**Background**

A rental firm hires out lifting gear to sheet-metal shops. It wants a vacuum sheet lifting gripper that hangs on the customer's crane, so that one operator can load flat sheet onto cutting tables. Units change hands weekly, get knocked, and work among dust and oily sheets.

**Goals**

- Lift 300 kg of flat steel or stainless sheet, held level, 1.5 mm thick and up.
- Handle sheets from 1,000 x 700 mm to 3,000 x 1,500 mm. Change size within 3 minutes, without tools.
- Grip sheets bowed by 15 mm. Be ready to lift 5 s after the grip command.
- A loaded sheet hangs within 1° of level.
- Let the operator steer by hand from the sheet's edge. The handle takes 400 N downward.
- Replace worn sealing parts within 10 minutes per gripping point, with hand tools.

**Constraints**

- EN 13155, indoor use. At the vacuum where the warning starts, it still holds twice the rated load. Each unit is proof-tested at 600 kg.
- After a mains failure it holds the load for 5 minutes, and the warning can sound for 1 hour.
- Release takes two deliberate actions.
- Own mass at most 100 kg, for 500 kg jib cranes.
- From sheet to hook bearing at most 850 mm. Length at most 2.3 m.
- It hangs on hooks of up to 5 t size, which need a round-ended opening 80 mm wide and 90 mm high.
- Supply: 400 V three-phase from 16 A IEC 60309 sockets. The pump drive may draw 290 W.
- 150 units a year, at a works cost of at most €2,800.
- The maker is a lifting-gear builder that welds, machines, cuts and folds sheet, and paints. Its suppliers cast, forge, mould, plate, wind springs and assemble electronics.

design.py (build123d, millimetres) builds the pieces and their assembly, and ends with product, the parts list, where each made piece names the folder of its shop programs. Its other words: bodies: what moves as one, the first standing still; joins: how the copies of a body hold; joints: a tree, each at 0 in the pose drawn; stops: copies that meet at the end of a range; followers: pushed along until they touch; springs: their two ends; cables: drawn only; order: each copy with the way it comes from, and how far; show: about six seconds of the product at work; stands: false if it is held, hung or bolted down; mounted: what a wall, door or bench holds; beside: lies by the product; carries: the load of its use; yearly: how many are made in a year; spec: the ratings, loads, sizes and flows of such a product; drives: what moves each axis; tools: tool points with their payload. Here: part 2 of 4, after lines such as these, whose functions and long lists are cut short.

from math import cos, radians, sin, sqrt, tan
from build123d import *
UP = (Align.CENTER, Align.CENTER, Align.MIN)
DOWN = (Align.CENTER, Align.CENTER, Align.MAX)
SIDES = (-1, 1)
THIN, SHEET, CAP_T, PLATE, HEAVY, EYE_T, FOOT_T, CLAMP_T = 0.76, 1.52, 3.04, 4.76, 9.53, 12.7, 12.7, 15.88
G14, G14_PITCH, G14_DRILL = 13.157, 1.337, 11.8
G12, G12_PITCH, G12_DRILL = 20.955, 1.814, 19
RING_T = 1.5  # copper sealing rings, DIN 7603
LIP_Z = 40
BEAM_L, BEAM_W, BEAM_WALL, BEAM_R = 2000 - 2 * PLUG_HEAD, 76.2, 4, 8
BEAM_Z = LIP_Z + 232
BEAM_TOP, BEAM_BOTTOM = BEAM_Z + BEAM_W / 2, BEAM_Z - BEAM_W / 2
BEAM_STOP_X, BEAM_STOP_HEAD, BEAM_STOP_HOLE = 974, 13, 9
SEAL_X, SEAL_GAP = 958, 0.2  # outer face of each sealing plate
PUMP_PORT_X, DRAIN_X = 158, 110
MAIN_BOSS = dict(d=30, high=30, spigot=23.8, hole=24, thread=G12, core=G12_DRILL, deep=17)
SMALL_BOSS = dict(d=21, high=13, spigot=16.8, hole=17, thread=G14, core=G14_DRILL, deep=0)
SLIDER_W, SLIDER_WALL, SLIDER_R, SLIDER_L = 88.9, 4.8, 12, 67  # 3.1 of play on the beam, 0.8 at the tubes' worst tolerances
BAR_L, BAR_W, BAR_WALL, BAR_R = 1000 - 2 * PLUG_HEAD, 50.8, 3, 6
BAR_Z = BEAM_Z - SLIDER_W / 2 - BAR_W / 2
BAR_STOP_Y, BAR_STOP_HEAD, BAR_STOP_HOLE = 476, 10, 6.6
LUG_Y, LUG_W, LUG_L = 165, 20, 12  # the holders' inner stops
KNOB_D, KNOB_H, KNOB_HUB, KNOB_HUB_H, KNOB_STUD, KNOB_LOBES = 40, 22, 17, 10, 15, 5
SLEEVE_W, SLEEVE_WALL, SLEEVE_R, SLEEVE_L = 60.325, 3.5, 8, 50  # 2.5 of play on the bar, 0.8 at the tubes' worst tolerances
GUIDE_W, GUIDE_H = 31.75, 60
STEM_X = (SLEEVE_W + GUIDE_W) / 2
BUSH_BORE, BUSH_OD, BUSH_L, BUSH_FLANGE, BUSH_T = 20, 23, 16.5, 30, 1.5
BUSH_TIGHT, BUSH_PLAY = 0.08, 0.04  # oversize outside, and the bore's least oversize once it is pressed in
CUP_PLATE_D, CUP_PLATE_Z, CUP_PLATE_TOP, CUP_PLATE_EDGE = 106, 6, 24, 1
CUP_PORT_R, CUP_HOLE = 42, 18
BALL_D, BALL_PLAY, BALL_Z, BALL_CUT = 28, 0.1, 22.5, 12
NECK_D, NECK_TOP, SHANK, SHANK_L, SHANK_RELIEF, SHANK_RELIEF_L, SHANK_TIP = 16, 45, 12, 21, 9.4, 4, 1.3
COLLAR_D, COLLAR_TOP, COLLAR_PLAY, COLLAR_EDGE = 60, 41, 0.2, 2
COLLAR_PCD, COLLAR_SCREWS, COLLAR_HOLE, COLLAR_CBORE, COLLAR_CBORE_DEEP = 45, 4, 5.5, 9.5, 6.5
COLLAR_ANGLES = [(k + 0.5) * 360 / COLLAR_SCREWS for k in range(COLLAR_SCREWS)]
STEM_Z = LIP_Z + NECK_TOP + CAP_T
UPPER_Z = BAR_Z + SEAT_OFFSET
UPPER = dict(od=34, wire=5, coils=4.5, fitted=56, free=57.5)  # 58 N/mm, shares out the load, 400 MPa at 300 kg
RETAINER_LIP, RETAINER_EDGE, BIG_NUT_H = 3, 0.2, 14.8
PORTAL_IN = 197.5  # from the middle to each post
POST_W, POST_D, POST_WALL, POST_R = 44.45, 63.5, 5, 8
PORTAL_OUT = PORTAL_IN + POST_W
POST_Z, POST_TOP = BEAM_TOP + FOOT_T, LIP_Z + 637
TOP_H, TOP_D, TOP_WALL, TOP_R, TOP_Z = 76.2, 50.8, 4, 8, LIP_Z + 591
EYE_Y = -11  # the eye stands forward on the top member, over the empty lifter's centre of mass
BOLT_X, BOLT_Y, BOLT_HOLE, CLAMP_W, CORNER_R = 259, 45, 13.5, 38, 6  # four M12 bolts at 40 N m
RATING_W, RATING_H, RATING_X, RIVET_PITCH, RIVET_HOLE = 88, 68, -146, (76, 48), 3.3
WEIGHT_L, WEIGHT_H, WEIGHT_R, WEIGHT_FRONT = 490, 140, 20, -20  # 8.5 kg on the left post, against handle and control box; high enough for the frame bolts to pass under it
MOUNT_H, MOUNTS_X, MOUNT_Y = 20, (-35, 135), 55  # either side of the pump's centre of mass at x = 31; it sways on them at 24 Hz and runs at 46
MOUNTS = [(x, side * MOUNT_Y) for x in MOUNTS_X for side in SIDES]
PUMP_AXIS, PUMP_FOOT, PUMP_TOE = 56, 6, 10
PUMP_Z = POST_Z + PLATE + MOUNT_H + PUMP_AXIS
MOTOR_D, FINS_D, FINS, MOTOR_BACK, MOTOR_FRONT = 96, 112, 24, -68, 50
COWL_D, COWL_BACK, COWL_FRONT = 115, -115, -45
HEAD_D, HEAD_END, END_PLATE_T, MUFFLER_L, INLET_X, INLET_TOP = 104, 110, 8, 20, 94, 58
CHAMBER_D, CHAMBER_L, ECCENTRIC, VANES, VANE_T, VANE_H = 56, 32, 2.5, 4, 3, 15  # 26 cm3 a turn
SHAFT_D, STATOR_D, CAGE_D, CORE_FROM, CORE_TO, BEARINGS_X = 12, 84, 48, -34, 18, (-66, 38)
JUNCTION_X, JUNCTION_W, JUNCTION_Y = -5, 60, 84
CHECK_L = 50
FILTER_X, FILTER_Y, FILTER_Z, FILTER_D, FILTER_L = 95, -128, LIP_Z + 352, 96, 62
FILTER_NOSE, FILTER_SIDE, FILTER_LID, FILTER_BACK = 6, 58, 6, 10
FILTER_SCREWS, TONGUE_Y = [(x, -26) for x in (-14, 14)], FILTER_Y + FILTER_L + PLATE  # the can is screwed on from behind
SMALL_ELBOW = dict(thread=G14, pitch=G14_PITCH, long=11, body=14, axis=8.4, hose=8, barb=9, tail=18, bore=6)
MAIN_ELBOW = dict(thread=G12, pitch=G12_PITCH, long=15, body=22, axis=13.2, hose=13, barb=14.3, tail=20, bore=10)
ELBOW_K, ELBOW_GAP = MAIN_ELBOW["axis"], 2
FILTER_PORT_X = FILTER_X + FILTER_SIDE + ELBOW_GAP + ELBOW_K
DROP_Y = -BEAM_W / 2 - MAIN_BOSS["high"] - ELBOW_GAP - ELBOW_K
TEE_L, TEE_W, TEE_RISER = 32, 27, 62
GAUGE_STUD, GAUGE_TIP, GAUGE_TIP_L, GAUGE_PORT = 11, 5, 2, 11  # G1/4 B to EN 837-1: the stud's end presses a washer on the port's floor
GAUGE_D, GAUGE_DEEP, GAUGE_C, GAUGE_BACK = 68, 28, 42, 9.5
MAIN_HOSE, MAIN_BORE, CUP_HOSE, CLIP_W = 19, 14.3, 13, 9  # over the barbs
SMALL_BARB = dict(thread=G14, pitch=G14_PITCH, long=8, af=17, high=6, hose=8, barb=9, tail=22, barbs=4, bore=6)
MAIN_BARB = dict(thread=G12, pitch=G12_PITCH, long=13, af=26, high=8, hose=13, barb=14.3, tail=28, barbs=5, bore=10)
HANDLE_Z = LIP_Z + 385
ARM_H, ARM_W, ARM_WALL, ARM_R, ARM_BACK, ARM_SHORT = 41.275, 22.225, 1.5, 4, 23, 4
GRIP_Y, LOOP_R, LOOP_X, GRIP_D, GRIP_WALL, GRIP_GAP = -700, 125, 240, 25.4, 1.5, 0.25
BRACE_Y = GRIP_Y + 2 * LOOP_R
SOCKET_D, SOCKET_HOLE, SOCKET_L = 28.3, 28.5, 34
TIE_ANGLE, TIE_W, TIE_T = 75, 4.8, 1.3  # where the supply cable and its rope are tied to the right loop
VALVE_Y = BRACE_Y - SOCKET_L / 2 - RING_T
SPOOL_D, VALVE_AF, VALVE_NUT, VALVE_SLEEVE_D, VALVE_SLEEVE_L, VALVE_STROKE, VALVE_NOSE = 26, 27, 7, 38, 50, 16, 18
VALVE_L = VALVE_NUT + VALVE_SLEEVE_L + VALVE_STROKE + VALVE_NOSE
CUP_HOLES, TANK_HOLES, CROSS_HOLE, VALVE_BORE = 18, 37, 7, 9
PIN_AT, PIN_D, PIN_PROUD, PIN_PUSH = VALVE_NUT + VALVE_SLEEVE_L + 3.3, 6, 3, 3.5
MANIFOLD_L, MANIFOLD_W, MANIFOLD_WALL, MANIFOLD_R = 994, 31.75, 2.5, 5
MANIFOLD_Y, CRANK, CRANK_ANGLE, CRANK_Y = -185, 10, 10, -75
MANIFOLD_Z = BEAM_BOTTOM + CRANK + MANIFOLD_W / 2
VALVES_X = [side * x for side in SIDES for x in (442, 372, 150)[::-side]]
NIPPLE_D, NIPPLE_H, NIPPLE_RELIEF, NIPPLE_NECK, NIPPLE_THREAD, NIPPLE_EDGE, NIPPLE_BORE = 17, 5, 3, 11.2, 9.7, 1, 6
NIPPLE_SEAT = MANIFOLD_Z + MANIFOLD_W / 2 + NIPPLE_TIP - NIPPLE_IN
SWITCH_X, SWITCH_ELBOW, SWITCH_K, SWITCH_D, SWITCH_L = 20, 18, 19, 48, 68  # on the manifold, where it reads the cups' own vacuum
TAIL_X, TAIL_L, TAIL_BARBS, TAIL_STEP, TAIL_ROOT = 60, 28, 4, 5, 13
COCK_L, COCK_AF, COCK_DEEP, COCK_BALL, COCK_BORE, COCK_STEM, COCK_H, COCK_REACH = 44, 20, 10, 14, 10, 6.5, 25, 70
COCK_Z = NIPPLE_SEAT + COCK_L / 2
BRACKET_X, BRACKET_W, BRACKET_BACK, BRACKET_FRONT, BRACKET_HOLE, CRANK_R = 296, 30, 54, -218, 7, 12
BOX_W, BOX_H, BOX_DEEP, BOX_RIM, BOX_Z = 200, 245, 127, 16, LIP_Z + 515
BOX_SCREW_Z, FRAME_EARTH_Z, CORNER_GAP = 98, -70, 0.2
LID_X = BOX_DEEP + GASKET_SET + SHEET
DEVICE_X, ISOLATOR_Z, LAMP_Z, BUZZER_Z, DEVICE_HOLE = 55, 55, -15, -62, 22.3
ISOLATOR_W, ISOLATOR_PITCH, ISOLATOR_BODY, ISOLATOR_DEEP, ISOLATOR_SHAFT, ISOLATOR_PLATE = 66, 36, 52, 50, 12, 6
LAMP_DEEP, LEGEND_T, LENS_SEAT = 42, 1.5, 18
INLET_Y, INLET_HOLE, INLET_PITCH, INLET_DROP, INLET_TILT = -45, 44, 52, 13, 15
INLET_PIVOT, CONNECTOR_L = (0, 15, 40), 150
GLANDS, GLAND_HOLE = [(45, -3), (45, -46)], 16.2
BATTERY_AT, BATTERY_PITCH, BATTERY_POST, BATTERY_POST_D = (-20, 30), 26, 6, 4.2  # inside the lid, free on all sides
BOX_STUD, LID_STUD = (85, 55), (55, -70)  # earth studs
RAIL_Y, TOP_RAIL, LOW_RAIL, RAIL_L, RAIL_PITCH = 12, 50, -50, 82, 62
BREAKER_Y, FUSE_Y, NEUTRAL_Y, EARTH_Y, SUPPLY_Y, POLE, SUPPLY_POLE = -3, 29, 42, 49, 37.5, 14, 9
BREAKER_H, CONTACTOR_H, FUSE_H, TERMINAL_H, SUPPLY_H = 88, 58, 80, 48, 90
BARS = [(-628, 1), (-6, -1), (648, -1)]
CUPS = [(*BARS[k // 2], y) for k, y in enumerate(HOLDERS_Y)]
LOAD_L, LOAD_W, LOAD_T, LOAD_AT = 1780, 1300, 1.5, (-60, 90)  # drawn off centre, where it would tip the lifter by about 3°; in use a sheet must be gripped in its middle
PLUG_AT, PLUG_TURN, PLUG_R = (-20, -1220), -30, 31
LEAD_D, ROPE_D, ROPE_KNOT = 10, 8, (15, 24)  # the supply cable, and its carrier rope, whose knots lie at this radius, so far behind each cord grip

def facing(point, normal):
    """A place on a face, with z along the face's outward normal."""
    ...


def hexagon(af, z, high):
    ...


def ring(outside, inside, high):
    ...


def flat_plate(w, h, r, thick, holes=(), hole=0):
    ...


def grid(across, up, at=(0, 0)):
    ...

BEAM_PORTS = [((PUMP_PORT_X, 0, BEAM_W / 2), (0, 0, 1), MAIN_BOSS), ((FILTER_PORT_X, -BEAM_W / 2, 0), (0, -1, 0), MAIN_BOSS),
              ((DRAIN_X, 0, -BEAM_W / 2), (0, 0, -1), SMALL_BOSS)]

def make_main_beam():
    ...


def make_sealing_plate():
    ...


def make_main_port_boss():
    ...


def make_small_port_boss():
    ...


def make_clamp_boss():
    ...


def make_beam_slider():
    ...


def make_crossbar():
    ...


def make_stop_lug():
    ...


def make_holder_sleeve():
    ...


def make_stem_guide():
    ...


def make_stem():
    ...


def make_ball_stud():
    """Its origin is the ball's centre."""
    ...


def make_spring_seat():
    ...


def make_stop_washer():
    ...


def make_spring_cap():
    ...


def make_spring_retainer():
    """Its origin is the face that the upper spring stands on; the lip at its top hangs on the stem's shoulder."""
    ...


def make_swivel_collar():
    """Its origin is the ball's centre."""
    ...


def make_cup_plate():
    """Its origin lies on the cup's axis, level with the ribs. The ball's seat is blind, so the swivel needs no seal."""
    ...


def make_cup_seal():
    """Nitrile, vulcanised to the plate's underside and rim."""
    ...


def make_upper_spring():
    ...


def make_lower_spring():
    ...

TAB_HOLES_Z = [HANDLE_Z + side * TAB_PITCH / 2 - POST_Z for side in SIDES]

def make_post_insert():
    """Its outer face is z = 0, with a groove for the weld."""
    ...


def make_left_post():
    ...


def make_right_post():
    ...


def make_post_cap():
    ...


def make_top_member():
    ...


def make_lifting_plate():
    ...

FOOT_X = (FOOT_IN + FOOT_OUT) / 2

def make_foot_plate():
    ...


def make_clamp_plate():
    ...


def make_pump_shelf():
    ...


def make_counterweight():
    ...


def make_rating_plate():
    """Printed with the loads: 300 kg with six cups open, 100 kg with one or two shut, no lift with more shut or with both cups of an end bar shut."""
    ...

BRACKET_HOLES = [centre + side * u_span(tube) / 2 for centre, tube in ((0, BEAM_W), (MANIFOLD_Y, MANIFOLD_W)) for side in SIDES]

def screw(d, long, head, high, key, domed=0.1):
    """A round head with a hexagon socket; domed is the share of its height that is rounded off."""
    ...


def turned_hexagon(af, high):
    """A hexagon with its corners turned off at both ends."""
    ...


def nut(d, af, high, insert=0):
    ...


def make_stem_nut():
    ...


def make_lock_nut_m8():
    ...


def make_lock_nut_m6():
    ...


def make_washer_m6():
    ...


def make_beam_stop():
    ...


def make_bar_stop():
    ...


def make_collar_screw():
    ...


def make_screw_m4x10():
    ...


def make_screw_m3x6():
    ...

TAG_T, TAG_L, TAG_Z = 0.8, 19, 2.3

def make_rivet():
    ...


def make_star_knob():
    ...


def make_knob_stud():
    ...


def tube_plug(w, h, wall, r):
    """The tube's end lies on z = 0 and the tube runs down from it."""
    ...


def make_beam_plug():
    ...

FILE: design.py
def make_bar_plug():
    return tube_plug(BAR_W, BAR_W, BAR_WALL, BAR_R)


def make_arm_plug():
    return tube_plug(ARM_W, ARM_H, ARM_WALL, ARM_R)


def make_guide_bush():
    with BuildPart() as bush:
        Cylinder((BUSH_OD + BUSH_TIGHT) / 2, BUSH_L - BUSH_T, align=DOWN)
        chamfer(bush.edges().group_by(Axis.Z)[0], 0.7)
        Cylinder(BUSH_FLANGE / 2, BUSH_T, align=UP)
        Hole((BUSH_BORE + BUSH_PLAY) / 2)
    return bush.part


def make_mount_stud():
    with BuildPart() as plate:
        Cylinder(9.7, 2, align=UP)
        Cylinder(6 / 2, 18, align=DOWN)
        chamfer(plate.edges().group_by(Axis.Z)[0], 0.7)
    return plate.part


def make_mount_rubber():
    with BuildPart() as rubber:
        Cylinder(10, MOUNT_H - 4)
    return rubber.part


# ---------------------------------------------------------------- bought: the pump, with its shaft along x

ROTOR_D = CHAMBER_D - 2 * ECCENTRIC - 0.2
CHAMBER_X = HEAD_END - CHAMBER_L


def barrel(d, start, end):
    """A cylinder along x."""
    with BuildPart() as part:
        with BuildSketch(Plane.YZ.offset(start)):
            Circle(d / 2)
        extrude(amount=end - start)
    return part.part


def make_motor_housing():
    with BuildPart() as housing:
        add(barrel(MOTOR_D, MOTOR_BACK, MOTOR_FRONT))
        with BuildSketch(Plane.YZ.offset(MOTOR_BACK + 8)):
            with PolarLocations(MOTOR_D / 2 - 1, FINS):
                Rectangle((FINS_D - MOTOR_D) / 2 + 1, 3, align=(Align.MIN, Align.CENTER))
        extrude(amount=MOTOR_FRONT - MOTOR_BACK - 8)
        with BuildSketch(Plane.YZ.offset(MOUNTS_X[0] - PUMP_TOE + 1)):  # rear feet
            with Locations((0, -PUMP_AXIS)):
                Rectangle(2 * (MOUNT_Y + PUMP_TOE), PUMP_FOOT, align=(Align.CENTER, Align.MIN))
                Rectangle(60, 20, align=(Align.CENTER, Align.MIN))
        extrude(amount=3 * PUMP_TOE)
        with Locations(*[(x, y, -PUMP_AXIS) for x, y in MOUNTS[:2]]):
            Hole(6.6 / 2, PUMP_FOOT + 1)
        with BuildSketch(Plane.XZ.offset(-MOTOR_D / 2 + 6)):  # terminal box, with its gland toward +x
            with Locations((JUNCTION_X, 4)):
                RectangleRounded(JUNCTION_W, 44, 6)
        extrude(amount=MOTOR_D / 2 - 6 - JUNCTION_Y)
        with Locations((0, JUNCTION_Y - 14, 0)):
            add(barrel(20, 0, MOTOR_FRONT - 5))
        add(barrel(STATOR_D, BEARINGS_X[0] + 10, BEARINGS_X[1]), mode=Mode.SUBTRACT)
        add(barrel(32, BEARINGS_X[0], BEARINGS_X[1] + 10), mode=Mode.SUBTRACT)
        add(barrel(SHAFT_D + 0.6, MOTOR_BACK, MOTOR_FRONT), mode=Mode.SUBTRACT)
    return housing.part


def make_motor_stator():
    with BuildPart() as stator:
        add(barrel(STATOR_D, CORE_FROM, CORE_TO))
        add(barrel(STATOR_D - 8, CORE_FROM - 15, CORE_TO + 15))  # end windings
        add(barrel(CAGE_D + 0.6, MOTOR_BACK, MOTOR_FRONT), mode=Mode.SUBTRACT)
    return stator.part


def make_motor_bearing():
    with BuildPart() as bearing:
        add(barrel(32, 0, 10))
        add(barrel(SHAFT_D, 0, 10), mode=Mode.SUBTRACT)
    return bearing.part


def make_pump_rotor():
    """Shaft, squirrel cage, cooling fan and the slotted pump rotor turn as one."""
    with BuildPart() as rotor:
        add(barrel(SHAFT_D - 0.04, MOTOR_BACK - 28, CHAMBER_X + 1))
        add(barrel(SHAFT_D + 4, BEARINGS_X[0] + 10.1, BEARINGS_X[1] - 0.1))
        add(barrel(CAGE_D, CORE_FROM, CORE_TO))
        add(barrel(ROTOR_D, CHAMBER_X + 0.1, HEAD_END - 0.1))
        add(barrel(92, MOTOR_BACK - 8, MOTOR_BACK - 6))
        with BuildSketch(Plane.YZ.offset(MOTOR_BACK - 7)):
            with PolarLocations(30, 8):
                Rectangle(30, 2)
        extrude(amount=-18)
        with BuildSketch(Plane.YZ.offset(CHAMBER_X)):
            with PolarLocations(ROTOR_D / 2, VANES):
                Rectangle(2 * VANE_H + 1, VANE_T + 0.1)
        extrude(amount=CHAMBER_L, mode=Mode.SUBTRACT)
    return rotor.part


def vane_reach(angle):
    """From the shaft to the tip of a vane that stands at this angle from +y, where the rotor runs closest to the bore."""
    nose = VANE_T / 2
    return sqrt((CHAMBER_D / 2 - nose) ** 2 - (ECCENTRIC * sin(radians(angle))) ** 2) - ECCENTRIC * cos(radians(angle)) + nose - 0.02


def make_pump_vane():
    """Its origin is the middle of its rounded tip, which points to +y."""
    with BuildPart() as vane:
        with BuildSketch(Plane.YZ):
            with Locations((-VANE_H / 2, 0)):
                SlotOverall(VANE_H, VANE_T)
        extrude(amount=CHAMBER_L / 2 - 0.1, both=True)
    return vane.part


END_SCREWS = [(44 * cos(radians(angle)), 44 * sin(radians(angle))) for angle in range(0, 360, 60)]


def make_pump_body():
    with BuildPart() as body:
        add(barrel(HEAD_D, MOTOR_FRONT, HEAD_END))
        with Locations((INLET_X, 0, 0)):
            Cylinder(14, INLET_TOP, align=UP)
        with Locations((0, -ECCENTRIC, 0)):
            add(barrel(CHAMBER_D, CHAMBER_X, HEAD_END), mode=Mode.SUBTRACT)
        add(barrel(SHAFT_D + 0.2, MOTOR_FRONT, HEAD_END), mode=Mode.SUBTRACT)
        with Locations((INLET_X, 0, INLET_TOP)):
            Hole(G12 / 2, 15)
            Hole(10 / 2, INLET_TOP - 10)
        with Locations((HEAD_END - 10, 0, -CHAMBER_D / 2)):  # exhaust pocket
            Box(20, 10, 14, mode=Mode.SUBTRACT)
        with BuildSketch(Plane.YZ.offset(HEAD_END)):
            with Locations(*END_SCREWS):
                Circle(5 / 2)
        extrude(amount=-10, mode=Mode.SUBTRACT)
    return body.part


def make_pump_end_plate():
    """With the muffler box on its outside, and the front feet."""
    face, (x, y) = HEAD_END + END_PLATE_T, MOUNTS[-1]
    with BuildPart() as plate:
        add(barrel(HEAD_D, HEAD_END, face))
        add(barrel(76, face, face + MUFFLER_L))
        fillet(plate.edges().group_by(Axis.X)[-1], 3)
        add(barrel(70, face, face + MUFFLER_L - 3), mode=Mode.SUBTRACT)
        with Locations((HEAD_END, 0, -PUMP_AXIS)):
            Box(END_PLATE_T, 2 * (y - PUMP_TOE), PUMP_AXIS - 22, align=(Align.MIN, Align.CENTER, Align.MIN))
        with BuildSketch(Plane.XY.offset(-PUMP_AXIS)):
            Polygon((HEAD_END, 20), (face, 20), (x + PUMP_TOE, y - PUMP_TOE), (x + PUMP_TOE, y + PUMP_TOE), (x - PUMP_TOE, y + PUMP_TOE), (HEAD_END, y - PUMP_TOE), align=None)
            with Locations((x, y)):
                Circle(6.6 / 2, mode=Mode.SUBTRACT)
            mirror(about=Plane.YZ.rotated((0, 0, 90)))
        extrude(amount=PUMP_FOOT, dir=(0, 0, 1))
        with BuildSketch(Plane.YZ.offset(HEAD_END)):
            with Locations(*END_SCREWS):
                Circle(5 / 2)
            with Locations((0, -CHAMBER_D / 2 - 3)):
                Circle(3.5)
        extrude(amount=END_PLATE_T, mode=Mode.SUBTRACT)
        with Locations(facing((face + MUFFLER_L / 2 - 1.5, 38, 0), (0, 1, 0))):
            Hole(8 / 2, 5)  # exhaust
    return plate.part


def make_pump_screw():
    return screw(5, END_PLATE_T + 8, 8.5, 5, 4)


def make_fan_cowl():
    def shell(inset):
        r, back = COWL_D / 2 - inset, COWL_BACK + inset
        with BuildSketch() as half:
            Polygon((back, 0), (COWL_FRONT, 0), (COWL_FRONT, r), (back + 22, r), (back, r - 16), align=None)
            fillet(half.vertices().filter_by(lambda v: v.Y > 0 and v.X < COWL_FRONT - 1), 8)
        return half.sketch

    with BuildPart() as cowl:
        revolve(shell(0), Axis.X)
        revolve(shell(COWL_D / 2 - FINS_D / 2 - 0.03), Axis.X, mode=Mode.SUBTRACT)
        with BuildSketch(Plane.YZ.offset(COWL_BACK)):
            with Locations(*[(y, z) for y in range(-27, 28, 9) for z in range(-27, 28, 9) if y * y + z * z < 33 ** 2]):
                Rectangle(6, 6)
        extrude(amount=3, mode=Mode.SUBTRACT)
    return cowl.part


# ---------------------------------------------------------------- bought: valves, fittings, filter, gauge, hoses

def barbs(hose, barb, tail, count):
    """A hose tail that rises from z = 0."""
    neck = 0.2 * tail
    step = (tail - neck) / count
    with BuildPart() as part:
        Cylinder(hose / 2, neck, align=UP)
        with Locations(*[(0, 0, neck + k * step) for k in range(count)]):
            Cone(barb / 2, hose / 2 - 0.1, step, align=UP)
    return part.part


def spigot(d, pitch, long):
    """A male pipe thread that hangs from z = 0, with its run-out."""
    with BuildPart() as part:
        with Locations((0, 0, -pitch)):
            Cylinder(d / 2, long - pitch, align=DOWN)
        chamfer(part.edges().group_by(Axis.Z)[0], 0.6 * pitch)
        Cylinder(d / 2 - 0.65 * pitch, pitch, align=DOWN)
    return part.part


def hose_barb(size):
    with BuildPart() as fitting:
        add(turned_hexagon(size["af"], size["high"]))
        add(spigot(size["thread"], size["pitch"], size["long"]))
        with Locations((0, 0, size["high"])):
            add(barbs(size["hose"], size["barb"], size["tail"], size["barbs"]))
        Hole(size["bore"] / 2)
    return fitting.part


def make_small_barb():
    return hose_barb(SMALL_BARB)


def make_main_barb():
    return hose_barb(MAIN_BARB)


def elbow_barb(size):
    """The thread points to -z, the tail to +x."""
    body, high = size["body"], size["axis"]
    with BuildPart() as elbow:
        Box(body, body, 1.1 * body, align=UP)
        fillet(elbow.faces().sort_by(Axis.X)[0].edges().sort_by(Axis.Z)[-1], 0.45 * body)
        chamfer(elbow.edges().filter_by(Axis.Z), 0.1 * body)
        Cylinder(size["thread"] / 2, size["long"], align=DOWN)
        chamfer(elbow.edges().group_by(Axis.Z)[0], 0.6 * size["pitch"])
        with Locations(facing((body / 2, 0, high), (1, 0, 0))):
            add(barbs(size["hose"], size["barb"], size["tail"], 4))
        with Locations((0, 0, high)):
            Cylinder(size["bore"] / 2, high + size["long"], align=DOWN, mode=Mode.SUBTRACT)
        with Locations(facing((-body / 4, 0, high), (1, 0, 0))):
            Cylinder(size["bore"] / 2 - 0.1, body + size["tail"], align=UP, mode=Mode.SUBTRACT)
    return elbow.part


def make_cup_elbow():
    return elbow_barb(SMALL_ELBOW)


def make_elbow_barb():
    return elbow_barb(MAIN_ELBOW)


def make_small_ring():
    return ring(18, 14.2, RING_T)


def make_main_ring():
    return ring(26, 21.2, RING_T)


def make_drain_plug():
    with BuildPart() as plug:
        Cylinder(9, 3, align=UP)
        chamfer(plug.edges().group_by(Axis.Z)[-1], 0.5)
        add(spigot(G14, G14_PITCH, 12))
        add(hexagon(6, -4, 7), mode=Mode.SUBTRACT)
    return plug.part


def hose_clip(hose):
    """A worm-drive clip round the z axis, with its screw on the +x side."""
    with BuildPart() as clip:
        Cylinder(hose / 2 + 0.7, CLIP_W)
        with Locations((hose / 2 + 3.2, 0, 0)):
            Cylinder(3.4, 12, rotation=(90, 0, 0))
            with Locations(Rot(90, 0, 0)):
                add(hexagon(6, 6, 4))
        Hole(hose / 2)
    return clip.part


def make_small_clip():
    return hose_clip(CUP_HOSE)


def make_main_clip():
    return hose_clip(MAIN_HOSE - 0.4)


def make_ball_valve():
    """The bore runs along z and the stem points to -x."""
    with BuildPart() as body:
        Cylinder(COCK_BALL / 2 + 2.5, COCK_L - 2 * COCK_DEEP - 1)
        for z in (-COCK_L / 2, COCK_L / 2 - COCK_DEEP - 1):
            add(hexagon(COCK_AF, z, COCK_DEEP + 1), rotation=(0, 0, 30))
        with Locations(facing((0, 0, 0), (-1, 0, 0))):
            Cylinder(COCK_STEM / 2 + 3, 0.66 * COCK_H, align=UP)
            Cylinder(COCK_STEM / 2 + 0.1, COCK_H, align=UP, mode=Mode.SUBTRACT)
        Hole(COCK_BORE / 2)
        with Locations(*[(0, 0, side * COCK_L / 2) for side in SIDES]):
            Hole(G14 / 2, COCK_DEEP)
        Sphere(COCK_BALL / 2 + 0.15, mode=Mode.SUBTRACT)
    return body.part


def make_valve_lever():
    """Ball, stem and lever; open, the lever lies along the bore."""
    seat, thick, wide = 0.66 * COCK_H + 0.3, 2, 12
    with BuildPart() as lever:
        Sphere(COCK_BALL / 2)
        with Locations(facing((0, 0, 0), (-1, 0, 0))):
            Cylinder(COCK_STEM / 2, seat + 7, align=UP)
            add(hexagon(9, seat + thick, 3.5))
        Hole(COCK_BORE / 2, COCK_BALL)
        with BuildSketch(Plane.XZ):
            Polygon((-seat, -6), (-seat, 10), (thick - COCK_H, 18), (thick - COCK_H, 22), (-COCK_H, 22), (-COCK_H, 17), (-seat - thick, 9), (-seat - thick, -6), align=None)
        extrude(amount=wide / 2, both=True)
        with BuildSketch(Plane.XY.offset(20)):  # the plastic sleeve
            with Locations((thick / 2 - COCK_H, 0)):
                RectangleRounded(2 * thick, wide + 2, 0.9 * thick)
        extrude(amount=COCK_REACH - 20)
    return lever.part


def make_slide_valve():
    """A spool along z with two blind bores: the one at z = 0 leads to the cups, the far one to the reservoir."""
    with BuildPart() as spool:
        add(spigot(G12, G12_PITCH, 13))
        add(turned_hexagon(VALVE_AF, VALVE_NUT))
        Cylinder(SPOOL_D / 2, VALVE_L - 1, align=UP)
        with Locations((0, 0, VALVE_L - VALVE_NOSE)):
            add(turned_hexagon(VALVE_AF, VALVE_NOSE))
        with Locations((0, 0, -13)):
            Hole(VALVE_BORE / 2, 13 + CUP_HOLES + 5)
        with Locations((0, 0, VALVE_L)):
            Hole(G12 / 2, 15)
            Hole(VALVE_BORE / 2, VALVE_L - TANK_HOLES + 5)
        with Locations(*[facing((0, 0, z), (1, 0, 0)) for z in (CUP_HOLES, TANK_HOLES)]):
            Hole(CROSS_HOLE / 2, SPOOL_D)
        with Locations(facing((0, SPOOL_D / 2, PIN_AT), (0, 1, 0))):
            Hole(PIN_D / 2 + 0.05, 7.5)
    return spool.part


def make_valve_sleeve():
    """Against the brace, its chamber joins both cross holes; pulled back, it shuts the reservoir's and bares the cups'."""
    with BuildPart() as sleeve:
        with Locations((0, 0, VALVE_NUT)):
            Cylinder(VALVE_SLEEVE_D / 2, VALVE_SLEEVE_L, align=UP)
        chamfer(sleeve.edges().filter_by(GeomType.CIRCLE), 2)
        Hole(SPOOL_D / 2 + 0.03)
        with Locations((0, 0, (CUP_HOLES + TANK_HOLES) / 2)):
            Cylinder(SPOOL_D / 2 + 3, TANK_HOLES - CUP_HOLES + CROSS_HOLE + 2, mode=Mode.SUBTRACT)
    return sleeve.part


def make_safety_pin():
    """Sprung outward inside the valve; it bars the sleeve until a thumb presses it in."""
    with BuildPart() as pin:
        with Locations(facing((0, SPOOL_D / 2 + PIN_PROUD, PIN_AT), (0, 1, 0))):
            Cylinder(PIN_D / 2, 7, align=DOWN)
        chamfer(pin.edges().group_by(Axis.Y)[-1], 0.5)
    return pin.part


def make_check_valve():
    with BuildPart() as valve:
        add(spigot(G12, G12_PITCH, 13))
        Cylinder(13, CHECK_L, align=UP)
        for z in (0, CHECK_L - 22):
            with Locations((0, 0, z)):
                add(turned_hexagon(27, 22))
        Hole(10 / 2)
        with Locations((0, 0, CHECK_L)):
            Hole(G12 / 2, 14)
    return valve.part


FILTER_PORT_Y = DROP_Y - FILTER_Y


def make_filter_can():
    """Its origin is the middle of the lid's face, and its axis runs back along y."""
    port = facing((FILTER_SIDE, FILTER_PORT_Y, 0), (1, 0, 0))
    with BuildPart() as can:
        with BuildSketch(Plane.XZ.offset(-FILTER_LID)):
            Circle(FILTER_D / 2)
        extrude(amount=FILTER_LID - FILTER_L)
        fillet(can.edges().group_by(Axis.Y)[-1], 4)
        with Locations(port):
            Cylinder(13, 16, align=DOWN)
            Hole(G12 / 2, 17)
        with Locations(facing((0, FILTER_LID, 0), (0, -1, 0))):
            Hole(FILTER_D / 2 - 3, FILTER_L - FILTER_LID - FILTER_BACK)
        with Locations(*[facing((x, FILTER_L, z), (0, 1, 0)) for x, z in FILTER_SCREWS]):
            Hole(5 / 2, 8.5)
    return can.part


def make_filter_lid():
    """Unclipped, it comes forward on its hose, with the gauge, and the cartridge follows."""
    with BuildPart() as lid:
        with BuildSketch(Plane.XZ):
            Circle(FILTER_D / 2 + 4)
        extrude(amount=-FILTER_LID - 2)
        fillet(lid.edges().group_by(Axis.Y)[0], 3)
        with Locations(facing((0, FILTER_LID + 2, 0), (0, 1, 0))):
            Hole(FILTER_D / 2 + 0.05, 2)
        with Locations(facing((0, -FILTER_NOSE, 0), (0, -1, 0))):
            Cylinder(13, 16, align=DOWN)
            Hole(G12 / 2, 17)
    return lid.part


def make_filter_cartridge():
    with BuildPart() as cartridge:
        with BuildSketch(Plane.XZ.offset(-FILTER_LID)):
            Circle(33)
            Circle(18, mode=Mode.SUBTRACT)
        extrude(amount=FILTER_LID + FILTER_BACK - FILTER_L)
        with BuildSketch(Plane.XZ.offset(-FILTER_LID - 4)):  # open between the pleats
            with PolarLocations(25, 12):
                Rectangle(20, 3)
        extrude(amount=FILTER_LID + FILTER_BACK + 8 - FILTER_L, mode=Mode.SUBTRACT)
    return cartridge.part


def make_filter_clip():
    """A toggle clip on top of the can, hooked over the lid."""
    r = FILTER_D / 2
    with BuildPart() as clip:
        with BuildSketch(Plane.YZ):
            Polygon((36, r + 3), (16, r + 8), (-1.5, r + 6), (-1.5, r - 2), (0, r - 2), (0, r + 4), (10, r + 4), (12, r), (34, r), align=None)
        extrude(amount=5, both=True)
    return clip.part


def make_gauge_tee():
    """It runs along z, with a riser for the gauge toward +y."""
    with BuildPart() as tee:
        add(spigot(G12, G12_PITCH, 13))
        add(turned_hexagon(TEE_W, TEE_L))
        with Locations(facing((0, 0, TEE_L / 2 - 3), (0, 1, 0))):
            add(hexagon(17, 0, TEE_RISER))
            Cylinder(3, TEE_RISER, align=UP, mode=Mode.SUBTRACT)
            with Locations((0, 0, TEE_RISER)):
                Hole(G14 / 2, GAUGE_PORT)
        Hole(10 / 2)
        with Locations((0, 0, TEE_L)):
            Hole(G12 / 2, 13)
    return tee.part


DIAL = Plane((0, GAUGE_BACK - GAUGE_DEEP + 5, GAUGE_C), (1, 0, 0), (0, -1, 0))


def make_gauge_stem():
    with BuildPart() as stem:
        Box(14, 14, GAUGE_C, align=UP)
        with Locations(Location((0, 0, GAUGE_C), (90, 0, 0))):
            Cylinder(GAUGE_D / 2 - 3, 40, mode=Mode.SUBTRACT)
        Cylinder(G14 / 2, GAUGE_STUD, align=DOWN)
        chamfer(stem.edges().group_by(Axis.Z)[0], G14_PITCH / 2)
        Cylinder(GAUGE_TIP / 2, GAUGE_STUD + GAUGE_TIP_L, align=DOWN)  # centres the washer
        Cylinder(1.25, GAUGE_STUD + GAUGE_TIP_L, align=DOWN, mode=Mode.SUBTRACT)
    return stem.part


def make_gauge_washer():
    return ring(9.5, GAUGE_TIP + 0.2, RING_T)


def make_gauge_case():
    with BuildPart() as case:
        with BuildSketch(DIAL.offset(5)):
            Circle(GAUGE_D / 2 - 3)
        extrude(amount=-GAUGE_DEEP)
        with BuildSketch(DIAL.offset(5)):  # the crimped bezel
            Circle(GAUGE_D / 2)
        extrude(amount=-7)
        fillet(case.edges().group_by(Axis.Y)[0] + case.edges().group_by(Axis.Y)[-1], 2)
        with BuildSketch(DIAL):
            Circle(GAUGE_D / 2 - 5)
        extrude(amount=5, mode=Mode.SUBTRACT)
    return case.part


def make_gauge_dial():
    with BuildPart() as dial:
        with BuildSketch(DIAL):
            Circle(GAUGE_D / 2 - 5)
            with PolarLocations(GAUGE_D * 0.36, 21, -45, 270, endpoint=True):  # the scale
                Rectangle(4, 0.7, mode=Mode.SUBTRACT)
            Circle(1.05, mode=Mode.SUBTRACT)
        extrude(amount=0.5)
    return dial.part


def make_gauge_pointer():
    with BuildPart() as pointer:
        with BuildSketch(DIAL.offset(0.8)):
            Circle(3)
            Polygon((-24, -0.4), (9, -1.6), (9, 1.6), (-24, 0.4), align=None)
        extrude(amount=0.6)
        with BuildSketch(DIAL):
            Circle(1)
        extrude(amount=1)
    return pointer.part


def make_switch_elbow():
    """One port faces -z, the other +x."""
    with BuildPart() as elbow:
        Box(SWITCH_ELBOW + 4, SWITCH_ELBOW, SWITCH_K + SWITCH_ELBOW / 2, align=UP)
        fillet(elbow.faces().sort_by(Axis.X)[0].edges().sort_by(Axis.Z)[-1], 7)
        Hole(G14 / 2, COCK_DEEP)
        Hole(3, SWITCH_K)
        with Locations(facing((SWITCH_ELBOW / 2 + 2, 0, SWITCH_K), (1, 0, 0))):
            Hole(G14 / 2, 11)
    return elbow.part


def make_vacuum_switch():
    """It rises along z from its thread; the cable leaves toward +y."""
    with BuildPart() as switch:
        with Locations((0, 0, 6)):
            Cylinder(SWITCH_D / 2, SWITCH_L - 6, align=UP)
        fillet(switch.edges().filter_by(GeomType.CIRCLE), 3)
        with Locations((0, 0, 22)):  # the seam of its cover
            add(ring(SWITCH_D + 2, SWITCH_D - 2, 1), mode=Mode.SUBTRACT)
        add(hexagon(19, 0, 6))
        Cylinder(G14 / 2, 9, align=DOWN)
        Cylinder(1.5, 9, align=DOWN, mode=Mode.SUBTRACT)
        with Locations(facing((0, 0, SWITCH_L - 14), (0, 1, 0))):
            Cylinder(6, SWITCH_D / 2 + 3, align=UP)
    return switch.part


def hose(corners, radius):
    """A main hose along straights and bends, from its first corner."""
    corners = [Vector(corner) - Vector(corners[0]) for corner in corners]
    with BuildPart() as tube:
        with BuildLine() as path:
            for (a, way), (b, next_way) in zip(stations := rounded(corners, radius), stations[1:]):
                Line(a, b) if (way - next_way).length < 1e-6 else TangentArc(a, b, tangent=way)
        with BuildSketch(Plane((0, 0, 0), z_dir=corners[1])):
            Circle(MAIN_HOSE / 2)
            Circle(MAIN_BORE / 2 - 0.3, mode=Mode.SUBTRACT)  # the 13 mm bore is drawn part stretched all along
        sweep(path=path.wire())
    return tube.part


def rounded(corners, radius):
    """Point and direction at each end of each straight, on a way whose corners are rounded to this radius."""
    corners = [Vector(corner) for corner in corners]
    ways = [(b - a).normalized() for a, b in zip(corners, corners[1:])]
    stations = [(corners[0], ways[0])]
    for corner, before, after in zip(corners[1:], ways, ways[1:]):
        cut = radius * tan(radians(before.get_angle(after) / 2))
        stations += [(corner - before * cut, before), (corner + after * cut, after)]
    return stations + [(corners[-1], ways[-1])]


CHECK_Z = PUMP_Z + INLET_TOP + RING_T
TEE_Y = FILTER_Y - FILTER_NOSE - RING_T
BARB_NECK = RING_T + MAIN_BARB["high"] + 1  # from a port's face to the end of its hose
ELBOW_NECK = MAIN_ELBOW["body"] / 2 + 1
VALVE_ELBOW_Y = VALVE_Y - VALVE_L - ELBOW_GAP - ELBOW_K
ARCH_Z = LIP_Z + 542
PUMP_HOSE = [(INLET_X, 0, CHECK_Z + CHECK_L + BARB_NECK), (INLET_X, 0, ARCH_Z), (PUMP_PORT_X, 0, ARCH_Z), (PUMP_PORT_X, 0, BEAM_TOP + MAIN_BOSS["high"] + BARB_NECK)]
FILTER_HOSE = [(FILTER_PORT_X, DROP_Y, FILTER_Z - ELBOW_NECK), (FILTER_PORT_X, DROP_Y, BEAM_Z + ELBOW_NECK)]
TANK_HOSE = [(ELBOW_NECK, VALVE_ELBOW_Y, HANDLE_Z), (85, VALVE_ELBOW_Y, HANDLE_Z), (90, -510, LIP_Z + 262), (FILTER_X, -350, LIP_Z + 262), (FILTER_X, -255, FILTER_Z), (FILTER_X, TEE_Y - TEE_L - BARB_NECK, FILTER_Z)]
MANIFOLD_HOSE = [(0, BRACE_Y + SOCKET_L / 2 + BARB_NECK, HANDLE_Z), (0, -355, HANDLE_Z), (TAIL_X, -275, MANIFOLD_Z), (TAIL_X, MANIFOLD_Y - MANIFOLD_W / 2 - NIPPLE_H - 1, MANIFOLD_Z)]
HOSES = [PUMP_HOSE, FILTER_HOSE, TANK_HOSE, MANIFOLD_HOSE]


def make_pump_hose():
    return hose(PUMP_HOSE, 31)


def make_filter_hose():
    return hose(FILTER_HOSE, 0)


def make_tank_hose():
    return hose(TANK_HOSE, 45)


def make_manifold_hose():
    return hose(MANIFOLD_HOSE, 50)


# ---------------------------------------------------------------- bought: electrics; a panel's outer face is z = 0

INLET_AXIS = Plane(INLET_PIVOT, (1, 0, 0), (0, -cos(radians(INLET_TILT)), sin(radians(INLET_TILT))))


def make_inlet():
    """Angled panel inlet, IEC 60309, 16 A, 3P + N + PE."""
    with BuildPart() as inlet:
        with BuildSketch(Plane.XY.offset(12)):
            RectangleRounded(62, 64, 8)
        extrude(amount=22, taper=4)
        with BuildSketch(INLET_AXIS.offset(-16)):
            Circle(29)
        extrude(amount=66)
        split(bisect_by=Plane.XY.offset(12))
        add(flat_plate(68, 68, 6, 12))
        Cylinder(INLET_HOLE / 2 - 1, INLET_DROP, align=DOWN)  # terminals
        with GridLocations(INLET_PITCH, INLET_PITCH, 2, 2):
            Hole(4 / 2, 10)
        with BuildSketch(INLET_AXIS.offset(14)):
            Circle(24)
        extrude(amount=37, mode=Mode.SUBTRACT)
    return inlet.part


def make_connector():
    with BuildPart() as connector:
        with BuildSketch(Plane(INLET_AXIS.origin, INLET_AXIS.z_dir, (1, 0, 0))) as half:
            Polygon((15, 0), (CONNECTOR_L, 0), (CONNECTOR_L, 11), (CONNECTOR_L - 24, 15), (CONNECTOR_L - 26, 19), (95, 26), (50, 27), (50, 24), (15, 24), align=None)
            fillet(half.vertices().filter_by(lambda v: v.Y > 0 and v.X > 90), 2)
        revolve(axis=Axis(INLET_AXIS.origin, INLET_AXIS.z_dir))
    return connector.part


def make_mains_plug():
    """Its cord grip ends at z = 0, and its pins stand in the shroud at the other end."""
    with BuildPart() as plug:
        with BuildSketch(Plane.XZ):
            Polygon((0, 0), (11, 0), (15, -24), (19, -26), (26, -55), (PLUG_R, -85), (PLUG_R, -100), (28, -100), (28, -136), (25, -136), (25, -100), (0, -100), align=None)
        revolve(axis=Axis.Z)
        with Locations((0, 0, -100)):
            with PolarLocations(14, 5):
                Cylinder(2.5, 30, align=DOWN)
    return plug.part


def make_connector_flap():
    """The sprung flap lies open on the inlet, and its hook keeps the connector in."""
    with BuildPart() as flap:
        with BuildSketch(Plane(INLET_AXIS.from_local_coords((0, 30, 22)), (1, 0, 0), INLET_AXIS.y_dir)):
            Circle(29)
            with Locations((0, -33)):
                Rectangle(22, 16)
        extrude(amount=7)
        with BuildSketch(INLET_AXIS.offset(53)):
            with Locations((0, 29.5)):
                Rectangle(16, 5.2)
        extrude(amount=10)
    return flap.part


def make_isolator_plate():
    with BuildPart() as plate:
        add(flat_plate(ISOLATOR_W, ISOLATOR_W, 3, ISOLATOR_PLATE, grid(ISOLATOR_PITCH, ISOLATOR_PITCH), 4.2))
        Hole(5)
        with Locations((0, 0, ISOLATOR_PLATE)):
            with GridLocations(ISOLATOR_PITCH, ISOLATOR_PITCH, 2, 2):
                Hole(4.2, 3.3)
    return plate.part


def make_isolator_body():
    with BuildPart() as body:
        with BuildSketch(Plane.XY.offset(-SHEET)):
            RectangleRounded(ISOLATOR_BODY, ISOLATOR_BODY, 3)
        extrude(amount=-ISOLATOR_DEEP)
        with Locations((0, 0, -SHEET)):
            Hole(4, 12)
            with GridLocations(ISOLATOR_PITCH, ISOLATOR_PITCH, 2, 2):
                Hole(4 / 2, 10)
    return body.part


def make_isolator_knob():
    with BuildPart() as knob:
        with Locations((0, 0, ISOLATOR_PLATE + 0.2)):
            Cylinder(28, 12, align=UP)
        fillet(knob.edges().group_by(Axis.Z)[-1], 2)
        with BuildSketch(Plane.XY.offset(ISOLATOR_PLATE + 12)):
            SlotOverall(50, 13)
        extrude(amount=14, taper=4)
        with Locations((0, 0, ISOLATOR_PLATE + 1)):
            Cylinder(3.9, 18, align=DOWN)
    return knob.part


def make_legend_holder():
    with BuildPart() as holder:
        with BuildSketch():
            with Locations((0, -8)):
                RectangleRounded(30, 46, 2)
            Circle(DEVICE_HOLE / 2, mode=Mode.SUBTRACT)
        extrude(amount=LEGEND_T)
        with Locations((0, -23, LEGEND_T)):
            Box(24, 11, 1.6, mode=Mode.SUBTRACT)
    return holder.part


def make_legend_card():
    with BuildPart() as card:
        with Locations((0, -23, LEGEND_T)):
            Box(24, 11, 0.8, align=DOWN)
    return card.part


def signal_body():
    with BuildPart() as body:
        Cylinder(29 / 2, 3, align=UP)
        Cylinder(22 / 2, LAMP_DEEP, align=DOWN)
        with Locations((0, 0, 3)):
            Hole(LENS_SEAT / 2, 6)
        with Locations(*[(side * 6, 0, -LAMP_DEEP) for side in SIDES]):  # terminals
            Hole(2.2, 0.8)
    return body.part


def make_lamp_body():
    return signal_body()


def make_buzzer_body():
    return signal_body()


def make_lamp_lens():
    with BuildPart() as lens:
        with Locations((0, 0, 3)):
            Cylinder(13.5, 9, align=UP)
            Cylinder(LENS_SEAT / 2 + 0.02, 5, align=DOWN)
        fillet(lens.edges().group_by(Axis.Z)[-1], 3.6)
    return lens.part


def make_buzzer_lens():
    with BuildPart() as lens:
        add(make_lamp_lens())
        with Locations((0, 0, 12)):
            Hole(1.2, 6)
            with PolarLocations(5.5, 6):  # sound holes
                Hole(1, 6)
    return lens.part


def make_device_nut():
    with BuildPart() as part:
        add(ring(29, 22, 5))
        with PolarLocations(15, 12):
            Cylinder(1.5, 5, align=UP, mode=Mode.SUBTRACT)
    return part.part


TIE_EYE = GRIP_D / 2 + TIE_T + LEAD_D / 2 + 0.25


def make_cable_tie():
    """One strap round the handle's tube, which runs along z, and one across it round cable and rope."""
    with BuildPart() as tie:
        with BuildSketch(Plane.XZ):
            for beyond, mode in ((TIE_T + 0.1, Mode.ADD), (0.1, Mode.SUBTRACT)):
                for side, d in zip(SIDES, (LEAD_D, ROPE_D)):
                    with Locations((TIE_EYE, side * d / 2)):
                        Circle(d / 2 + beyond, mode=mode)
        extrude(amount=TIE_W / 2, both=True)
        Cylinder(GRIP_D / 2 + TIE_T, TIE_W)
        Hole(GRIP_D / 2 + 0.02)
    return tie.part


GLAND_H, GLAND_IN = 23, 8


def make_cable_gland():
    with BuildPart() as gland:
        add(turned_hexagon(19, 5))
        Cylinder(8, 7, align=UP)
        with Locations((0, 0, 7)):
            add(turned_hexagon(19, 9))
        Cylinder(9, GLAND_H, align=UP)
        fillet(gland.edges().group_by(Axis.Z)[-1], 3.5)
        Cylinder(16 / 2, GLAND_IN, align=DOWN)
        Hole(4.2)
    return gland.part


def make_gland_nut():
    return nut(16, 22, 5)


def make_rail():
    """Top-hat rail, EN 60715, 35 x 7.5, along x."""
    with BuildPart() as rail:
        with BuildSketch(Plane.YZ):
            Polygon((-13.5, 0), (13.5, 0), (13.5, 6.5), (17.5, 6.5), (17.5, 7.5), (12.5, 7.5), (12.5, 1), (-12.5, 1), (-12.5, 7.5), (-17.5, 7.5), (-17.5, 6.5), (-13.5, 6.5), align=None)
        extrude(amount=RAIL_L / 2, both=True)
        with Locations(*[(side * RAIL_PITCH / 2, 0, 0) for side in SIDES]):
            Hole(4.5 / 2, 2)
    return rail.part


def rail_device(wide, high, deep, poles, pitch=POLE):
    """A device that clips on the rail, with a screw for each terminal in its two shoulders; z = 0 is the rail's foot."""
    with BuildPart() as device:
        with BuildSketch(Plane.YZ):
            with Locations((0, 3)):
                Rectangle(high, 0.75 * deep, align=(Align.CENTER, Align.MIN))
                Rectangle(high / 2, deep, align=(Align.CENTER, Align.MIN))
                Rectangle(34, 4.5, align=(Align.CENTER, Align.MIN), mode=Mode.SUBTRACT)
            with Locations((0, 7)):
                Rectangle(35, 1, mode=Mode.SUBTRACT)
        extrude(amount=wide / 2, both=True)
        with Locations((0, 0, 3 + 0.75 * deep)):
            with GridLocations(pitch, 0.75 * high, poles, 2):
                Hole(min(3, wide / 2 - 1), 6)
    return device.part


def make_motor_breaker():
    with BuildPart() as breaker:
        add(rail_device(45, BREAKER_H, 72, 3))
        with Locations(*[(side * 9, 0, 75) for side in SIDES]):  # start and stop buttons
            Box(12, 16, 4, align=UP)
    return breaker.part


def make_contactor():
    return rail_device(45, CONTACTOR_H, 58, 3)


def make_fuse_holder():
    return rail_device(17.5, FUSE_H, 60, 1)


def make_neutral_terminal():
    return rail_device(6, TERMINAL_H, 58, 1)


def make_earth_terminal():
    return rail_device(6, TERMINAL_H, 58, 1)


def make_power_supply():
    return rail_device(17.5, SUPPLY_H, 54.5, 2, SUPPLY_POLE)


BATTERY_L, BATTERY_W, BATTERY_T, BATTERY_POLES, BATTERY_STUD = 48.5, 26.5, 17.5, 12.7, 2.3  # IEC 6HR61
BATTERY_FLOOR, BATTERY_END, CONTACT_D = 4.5, 3.5, 6
CONTACTS = [Pos(side * BATTERY_POLES / 2, -BATTERY_L / 2, BATTERY_FLOOR + BATTERY_T / 2) * Rot(90, 0, 0) for side in SIDES]

def make_battery_holder():
    """An arm on each side snaps over the battery."""
    inside, top = BATTERY_W / 2 + 0.1, BATTERY_FLOOR + BATTERY_T
    with BuildPart() as holder:
        Box(BATTERY_W + 3, BATTERY_L + 2 * BATTERY_END, top - 3, align=UP)
        with Locations((0, 0, BATTERY_FLOOR)):
            Box(2 * inside, BATTERY_L, BATTERY_T, align=UP, mode=Mode.SUBTRACT)
            Box(2 * BATTERY_W, BATTERY_L - 12, BATTERY_T, align=UP, mode=Mode.SUBTRACT)
            with GridLocations(1, BATTERY_PITCH, 1, 2):
                CounterBoreHole(3.4 / 2, 3.2, 2.8)
        with BuildSketch(Plane.XZ):
            Polygon((inside, 0), (inside + 1.4, 0), (inside + 1.4, top + 2.5), (inside, top + 2.5), (inside - 0.8, top + 0.5), (inside - 0.8, top), (inside, top), align=None)
            mirror(about=Plane.YZ)
        extrude(amount=8, both=True)
        with Locations(*CONTACTS):
            Cylinder(CONTACT_D / 2, BATTERY_END, align=UP, mode=Mode.SUBTRACT)
    return holder.part


def make_battery_contact():
    with BuildPart() as contact:
        Cylinder(CONTACT_D / 2, BATTERY_END + 1.5, align=UP)
    return contact.part


def make_battery():
    with BuildPart() as battery:
        with Locations((0, BATTERY_STUD / 2, BATTERY_FLOOR)):
            Box(BATTERY_W, BATTERY_L - BATTERY_STUD, BATTERY_T, align=UP)
        fillet(battery.edges().filter_by(Axis.Y), 0.5)
        with Locations(*CONTACTS):
            Cylinder(CONTACT_D / 2, BATTERY_STUD, align=DOWN)
    return battery.part


def make_steel_sheet():
    """The load."""
    with BuildPart() as sheet:
        Box(LOAD_L, LOAD_W, LOAD_T, align=DOWN)
    return sheet.part


# ---------------------------------------------------------------- where the groups stand

FRONT, BACK, OVER, RIGHT, LEFT = Rot(90, 0, 0), Rot(-90, 0, 0), Rot(180, 0, 0), Rot(0, 90, 0), Rot(0, -90, 0)  # turn a piece's z to -y, +y, -z, +x, -x
OUTWARD = {-1: LEFT, 1: RIGHT}
SLIDERS = [Pos(x, 0, BEAM_Z) for x, _ in BARS]
CROSSBARS = [Pos(x, 0, BAR_Z) for x, _ in BARS]
HOLDERS = [Pos(x, y, BAR_Z) for x, _, y in CUPS]
AXES = [(x + side * STEM_X, y) for x, side, y in CUPS]
STEMS = [Pos(x, y, 0) for x, y in AXES]
PADS = [Pos(x, y, LIP_Z) * Rot(0, 0, 180 * (y > 0)) for x, y in AXES]  # each port faces the beam
GUIDE_ENDS = [stem * Pos(0, 0, BAR_Z) * turn * Pos(0, 0, GUIDE_H / 2) for stem in STEMS for turn in (Rot(), OVER)]
CUP_ELBOWS = [pad * Pos(0, CUP_PORT_R, CUP_PLATE_TOP + ELBOW_GAP) * Rot(0, 0, 90) for pad in PADS]
CUP_TAILS = [elbow * Pos(SMALL_ELBOW["body"] / 2, 0, SMALL_ELBOW["axis"]) * RIGHT * Rot(0, 0, 180) for elbow in CUP_ELBOWS]
KNOBS = [slider * FRONT * Pos(0, 0, BEAM_W / 2 + KNOB_STUD) for slider in SLIDERS] + [holder * Pos(0, 0, BAR_W / 2 + KNOB_STUD) for holder in HOLDERS]
COCKS = [Pos(x, MANIFOLD_Y, COCK_Z) for x in VALVES_X]
COCK_PORTS = [cock * Pos(0, 0, COCK_L / 2) for cock in COCKS]
COCK_TAILS = [port * Pos(0, 0, RING_T + SMALL_BARB["high"]) for port in COCK_PORTS]
SEALS = [Pos(side * SEAL_X, 0, BEAM_Z) * OUTWARD[-side] for side in SIDES]
BOSSES = [Pos(0, 0, BEAM_Z) * facing(point, normal) for point, normal, _ in BEAM_PORTS]
DRAIN = BOSSES[2] * Pos(0, 0, SMALL_BOSS["high"])
BEAM_STOPS = [Pos(side * BEAM_STOP_X, 0, BEAM_TOP) for side in SIDES]
BAR_STOPS = [bar * Pos(0, side * BAR_STOP_Y, BAR_W / 2) for bar in CROSSBARS for side in SIDES]
FRAME_BOLTS = grid(2 * BOLT_X, 2 * BOLT_Y)
HANDLE_BOLTS = [Pos(side * (PORTAL_IN - PLATE), 0, POST_Z + z) * OUTWARD[-side] for side in SIDES for z in TAB_HOLES_Z]
NUTS_M6 = ([Pos(side * BRACKET_X, y, BEAM_BOTTOM - HEAVY + CRANK * (y < CRANK_Y)) * OVER for side in SIDES for y in BRACKET_HOLES]
           + [Pos(x, y, POST_Z) * OVER for x, y in MOUNTS] + [Pos(x, y, PUMP_Z - PUMP_AXIS + PUMP_FOOT) for x, y in MOUNTS])
PUMP = Pos(0, 0, PUMP_Z)
VANE_ANGLES = [360 * k / VANES for k in range(VANES)]
FILTER = Pos(FILTER_X, FILTER_Y, FILTER_Z)
TEE = Pos(FILTER_X, TEE_Y, FILTER_Z) * FRONT
GAUGE = Pos(FILTER_X, TEE_Y - TEE_L / 2 + 3, FILTER_Z + TEE_RISER - GAUGE_PORT + RING_T + GAUGE_STUD)
VALVE = Pos(0, VALVE_Y, HANDLE_Z) * FRONT
SWITCH = Pos(SWITCH_X + SWITCH_ELBOW / 2 + 2 + RING_T, MANIFOLD_Y, NIPPLE_SEAT + SWITCH_K) * RIGHT
MAIN_PORTS = [Pos(INLET_X, 0, CHECK_Z + CHECK_L), BOSSES[0] * Pos(0, 0, MAIN_BOSS["high"]), TEE * Pos(0, 0, TEE_L), Pos(0, BRACE_Y + SOCKET_L / 2, HANDLE_Z) * BACK]
ELBOWS = [FILTER * Pos(FILTER_SIDE + ELBOW_GAP, FILTER_PORT_Y, 0) * RIGHT, Pos(FILTER_PORT_X, DROP_Y + ELBOW_K, BEAM_Z) * FRONT * Rot(0, 0, 90), VALVE * Pos(0, 0, VALVE_L + ELBOW_GAP)]
CLIP_AT = 11  # from the end of a hose
CLIP_SIDES = [(0, 1, 0), (0, 1, 0), (0, -1, 0), (0, -1, 0), (0, 0, 1), (0, 0, -1), (0, 0, 1), (0, 0, 1)]
HOSE_ENDS = [(Vector(way[0]), (Vector(way[1]) - Vector(way[0])).normalized()) for route in HOSES for way in (route, route[::-1])]
MAIN_CLIPS = [Plane(end + along * CLIP_AT, side, along).location for (end, along), side in zip(HOSE_ENDS, CLIP_SIDES)]
BOX = Pos(PORTAL_OUT, 0, BOX_Z)
INLET = BOX * Pos(DEVICE_X, INLET_Y, BOX_H / 2)
ISOLATOR, LAMP, BUZZER = [BOX * Pos(DEVICE_X, -BOX_W / 2, z) * FRONT for z in (ISOLATOR_Z, LAMP_Z, BUZZER_Z)]
LENS = Pos(0, 0, LEGEND_T)
TIE = Pos(LOOP_X, GRIP_Y + LOOP_R, HANDLE_Z) * Rot(0, 0, TIE_ANGLE) * Pos(LOOP_R, 0, 0) * FRONT
MAINS_PLUG = Pos(*PLUG_AT, PLUG_R) * Rot(0, 0, PLUG_TURN) * BACK
GLAND_PLACES = [BOX * Pos(x, y, -BOX_H / 2) * OVER for x, y in GLANDS]


def in_box(x, at=(0, 0), lift=0):
    """A place on a plane that lies x in front of the box's back, facing the lid."""
    return BOX * Plane.YZ.offset(x + lift).location * Pos(*at)


STUDS = [BOX * Pos(*BOX_STUD, -BOX_H / 2), in_box(LID_X, LID_STUD) * OVER]
TAGS = [STUDS[0] * Pos(0, 0, SHEET + k * TAG_T) * Rot(0, 0, turn) for k, turn in enumerate((180, -90, 90))] + [STUDS[1] * Pos(0, 0, SHEET) * Rot(0, 0, 180), in_box(SHEET, (0, FRAME_EARTH_Z))]
IN_LID = Rot(0, 180, 0)
BATTERY = in_box(LID_X - BATTERY_POST, BATTERY_AT) * IN_LID
BOX_SCREWS = [in_box(SHEET, (0, side * BOX_SCREW_Z)) for side in SIDES]

if __name__ == "__main__":
    socket_ring, small_ring, lock_nut, washer, stud_plate = make_main_ring(), make_small_ring(), make_lock_nut_m6(), make_washer_m6(), make_mount_stud()
    long_screw, short_screw = make_screw_m4x10(), make_screw_m3x6()

    def copies(piece, places):
        return [place * piece for place in places]

    assembly = Compound(children=[
        Pos(0, 0, BEAM_Z) * make_main_beam(),  # Main beam-1
        *copies(make_sealing_plate(), SEALS),  # Sealing plate
        *copies(make_main_port_boss(), BOSSES[:2]),  # Main port boss
        BOSSES[2] * make_small_port_boss(),  # Small port boss-1
        *copies(make_beam_plug(), [Pos(side * BEAM_L / 2, 0, BEAM_Z) * OUTWARD[side] for side in SIDES]),  # Beam plug
        *copies(make_beam_stop(), BEAM_STOPS),  # Beam stop
        *copies(make_lock_nut_m8(), [stop * Pos(0, 0, -BEAM_WALL) * OVER for stop in BEAM_STOPS]),  # Lock nut M8
        DRAIN * Pos(0, 0, RING_T) * make_drain_plug(),  # Drain plug-1

        *copies(make_beam_slider(), SLIDERS),  # Beam slider
        *copies(make_crossbar(), CROSSBARS),  # Crossbar
        *copies(make_bar_plug(), [bar * turn * Pos(0, 0, BAR_L / 2) for bar in CROSSBARS for turn in (FRONT, BACK)]),  # Bar plug
        *copies(make_bar_stop(), BAR_STOPS),  # Bar stop
        *copies(make_stop_lug(), [bar * Pos(0, side * LUG_Y, BAR_W / 2) for bar in CROSSBARS for side in SIDES]),  # Stop lug
        *copies(make_clamp_boss(), [slider * FRONT * Pos(0, 0, SLIDER_W / 2) for slider in SLIDERS] + [holder * Pos(0, 0, SLEEVE_W / 2) for holder in HOLDERS]),  # Clamp boss
        *copies(make_star_knob(), KNOBS),  # Star knob
        *copies(make_knob_stud(), KNOBS),  # Knob stud
        *copies(make_holder_sleeve(), HOLDERS),  # Holder sleeve
        *copies(make_stem_guide(), [stem * Pos(0, 0, BAR_Z) for stem in STEMS]),  # Stem guide
        *copies(make_guide_bush(), GUIDE_ENDS),  # Guide bush
        *copies(make_stop_washer(), [end * Pos(0, 0, BUSH_T) for end in GUIDE_ENDS[1::2]]),  # Stop washer

        *copies(make_stem(), [stem * Pos(0, 0, STEM_Z) for stem in STEMS]),  # Stem
        *copies(make_ball_stud(), [pad * Pos(0, 0, BALL_Z) for pad in PADS]),  # Ball stud
        *copies(make_spring_seat(), [pad * Pos(0, 0, NECK_TOP) for pad in PADS]),  # Spring seat
        *copies(make_lower_spring(), [stem * Pos(0, 0, STEM_Z) for stem in STEMS]),  # Lower spring
        *copies(make_upper_spring(), [stem * Pos(0, 0, UPPER_Z) for stem in STEMS]),  # Upper spring
        *copies(make_spring_retainer(), [stem * Pos(0, 0, UPPER_Z) for stem in STEMS]),  # Spring retainer
        *copies(make_spring_cap(), [stem * Pos(0, 0, UPPER_Z + UPPER["fitted"]) for stem in STEMS]),  # Spring cap
        *copies(make_stem_nut(), [stem * Pos(0, 0, UPPER_Z + UPPER["fitted"] + CAP_T + k * BIG_NUT_H) * Rot(0, 0, 20 * k) for stem in STEMS for k in (0, 1)]),  # Stem nut
        *copies(make_cup_plate(), PADS),  # Cup plate
        *copies(make_cup_seal(), PADS),  # Cup seal
        *copies(make_swivel_collar(), [pad * Pos(0, 0, BALL_Z) for pad in PADS]),  # Swivel collar
        *copies(make_collar_screw(), [pad * Pos(0, 0, COLLAR_TOP - COLLAR_CBORE_DEEP) * place for pad in PADS for place in PolarLocations(COLLAR_PCD / 2, COLLAR_SCREWS, COLLAR_ANGLES[0])]),  # Collar screw
        *copies(small_ring, COCK_PORTS + [DRAIN, SWITCH * Pos(0, 0, -RING_T)]),  # Small sealing ring
        *copies(make_small_barb(), [port * Pos(0, 0, RING_T) for port in COCK_PORTS]),  # Small barb
        *copies(make_cup_elbow(), CUP_ELBOWS),  # Cup elbow
        *copies(make_small_clip(), [tail * Pos(0, 0, CLIP_AT) for tail in CUP_TAILS + COCK_TAILS]),  # Small hose clip

        *copies(make_foot_plate(), [Rot(0, 0, turn) * Pos(FOOT_X, 0, BEAM_TOP) for turn in (180, 0)]),  # Foot plate
        Rot(0, 0, 180) * Pos(PORTAL_IN + POST_W / 2, 0, POST_Z) * make_left_post(),  # Left post-1
        Pos(PORTAL_IN + POST_W / 2, 0, POST_Z) * make_right_post(),  # Right post-1
        *copies(make_post_insert(), [place * Pos(0, 0, -PLATE) for place in HANDLE_BOLTS] + [place * Pos(0, 0, -SHEET) for place in BOX_SCREWS]),  # Post insert
        *copies(make_post_cap(), [Pos(side * (PORTAL_IN + POST_W / 2), 0, POST_TOP) for side in SIDES]),  # Post cap
        Pos(0, 0, TOP_Z) * make_top_member(),  # Top member-1
        Pos(0, EYE_Y + EYE_T / 2, TOP_Z + TOP_H / 2) * FRONT * make_lifting_plate(),  # Lifting plate-1
        Pos(0, 0, POST_Z) * make_pump_shelf(),  # Pump shelf-1
        Plane.YZ.offset(-PORTAL_OUT - CLAMP_T).location * Pos(WEIGHT_FRONT + WEIGHT_L / 2, BOX_Z) * make_counterweight(),  # Counterweight-1
        Pos(RATING_X, -TOP_D / 2, TOP_Z) * FRONT * make_rating_plate(),  # Rating plate-1
        *copies(make_rivet(), [Pos(x, -TOP_D / 2 - THIN, z) * FRONT for x, z in grid(*RIVET_PITCH, (RATING_X, TOP_Z))]),  # Rivet
        *copies(make_clamp_plate(), [Pos(side * BOLT_X, 0, BEAM_BOTTOM - CLAMP_T) for side in SIDES]),  # Clamp plate
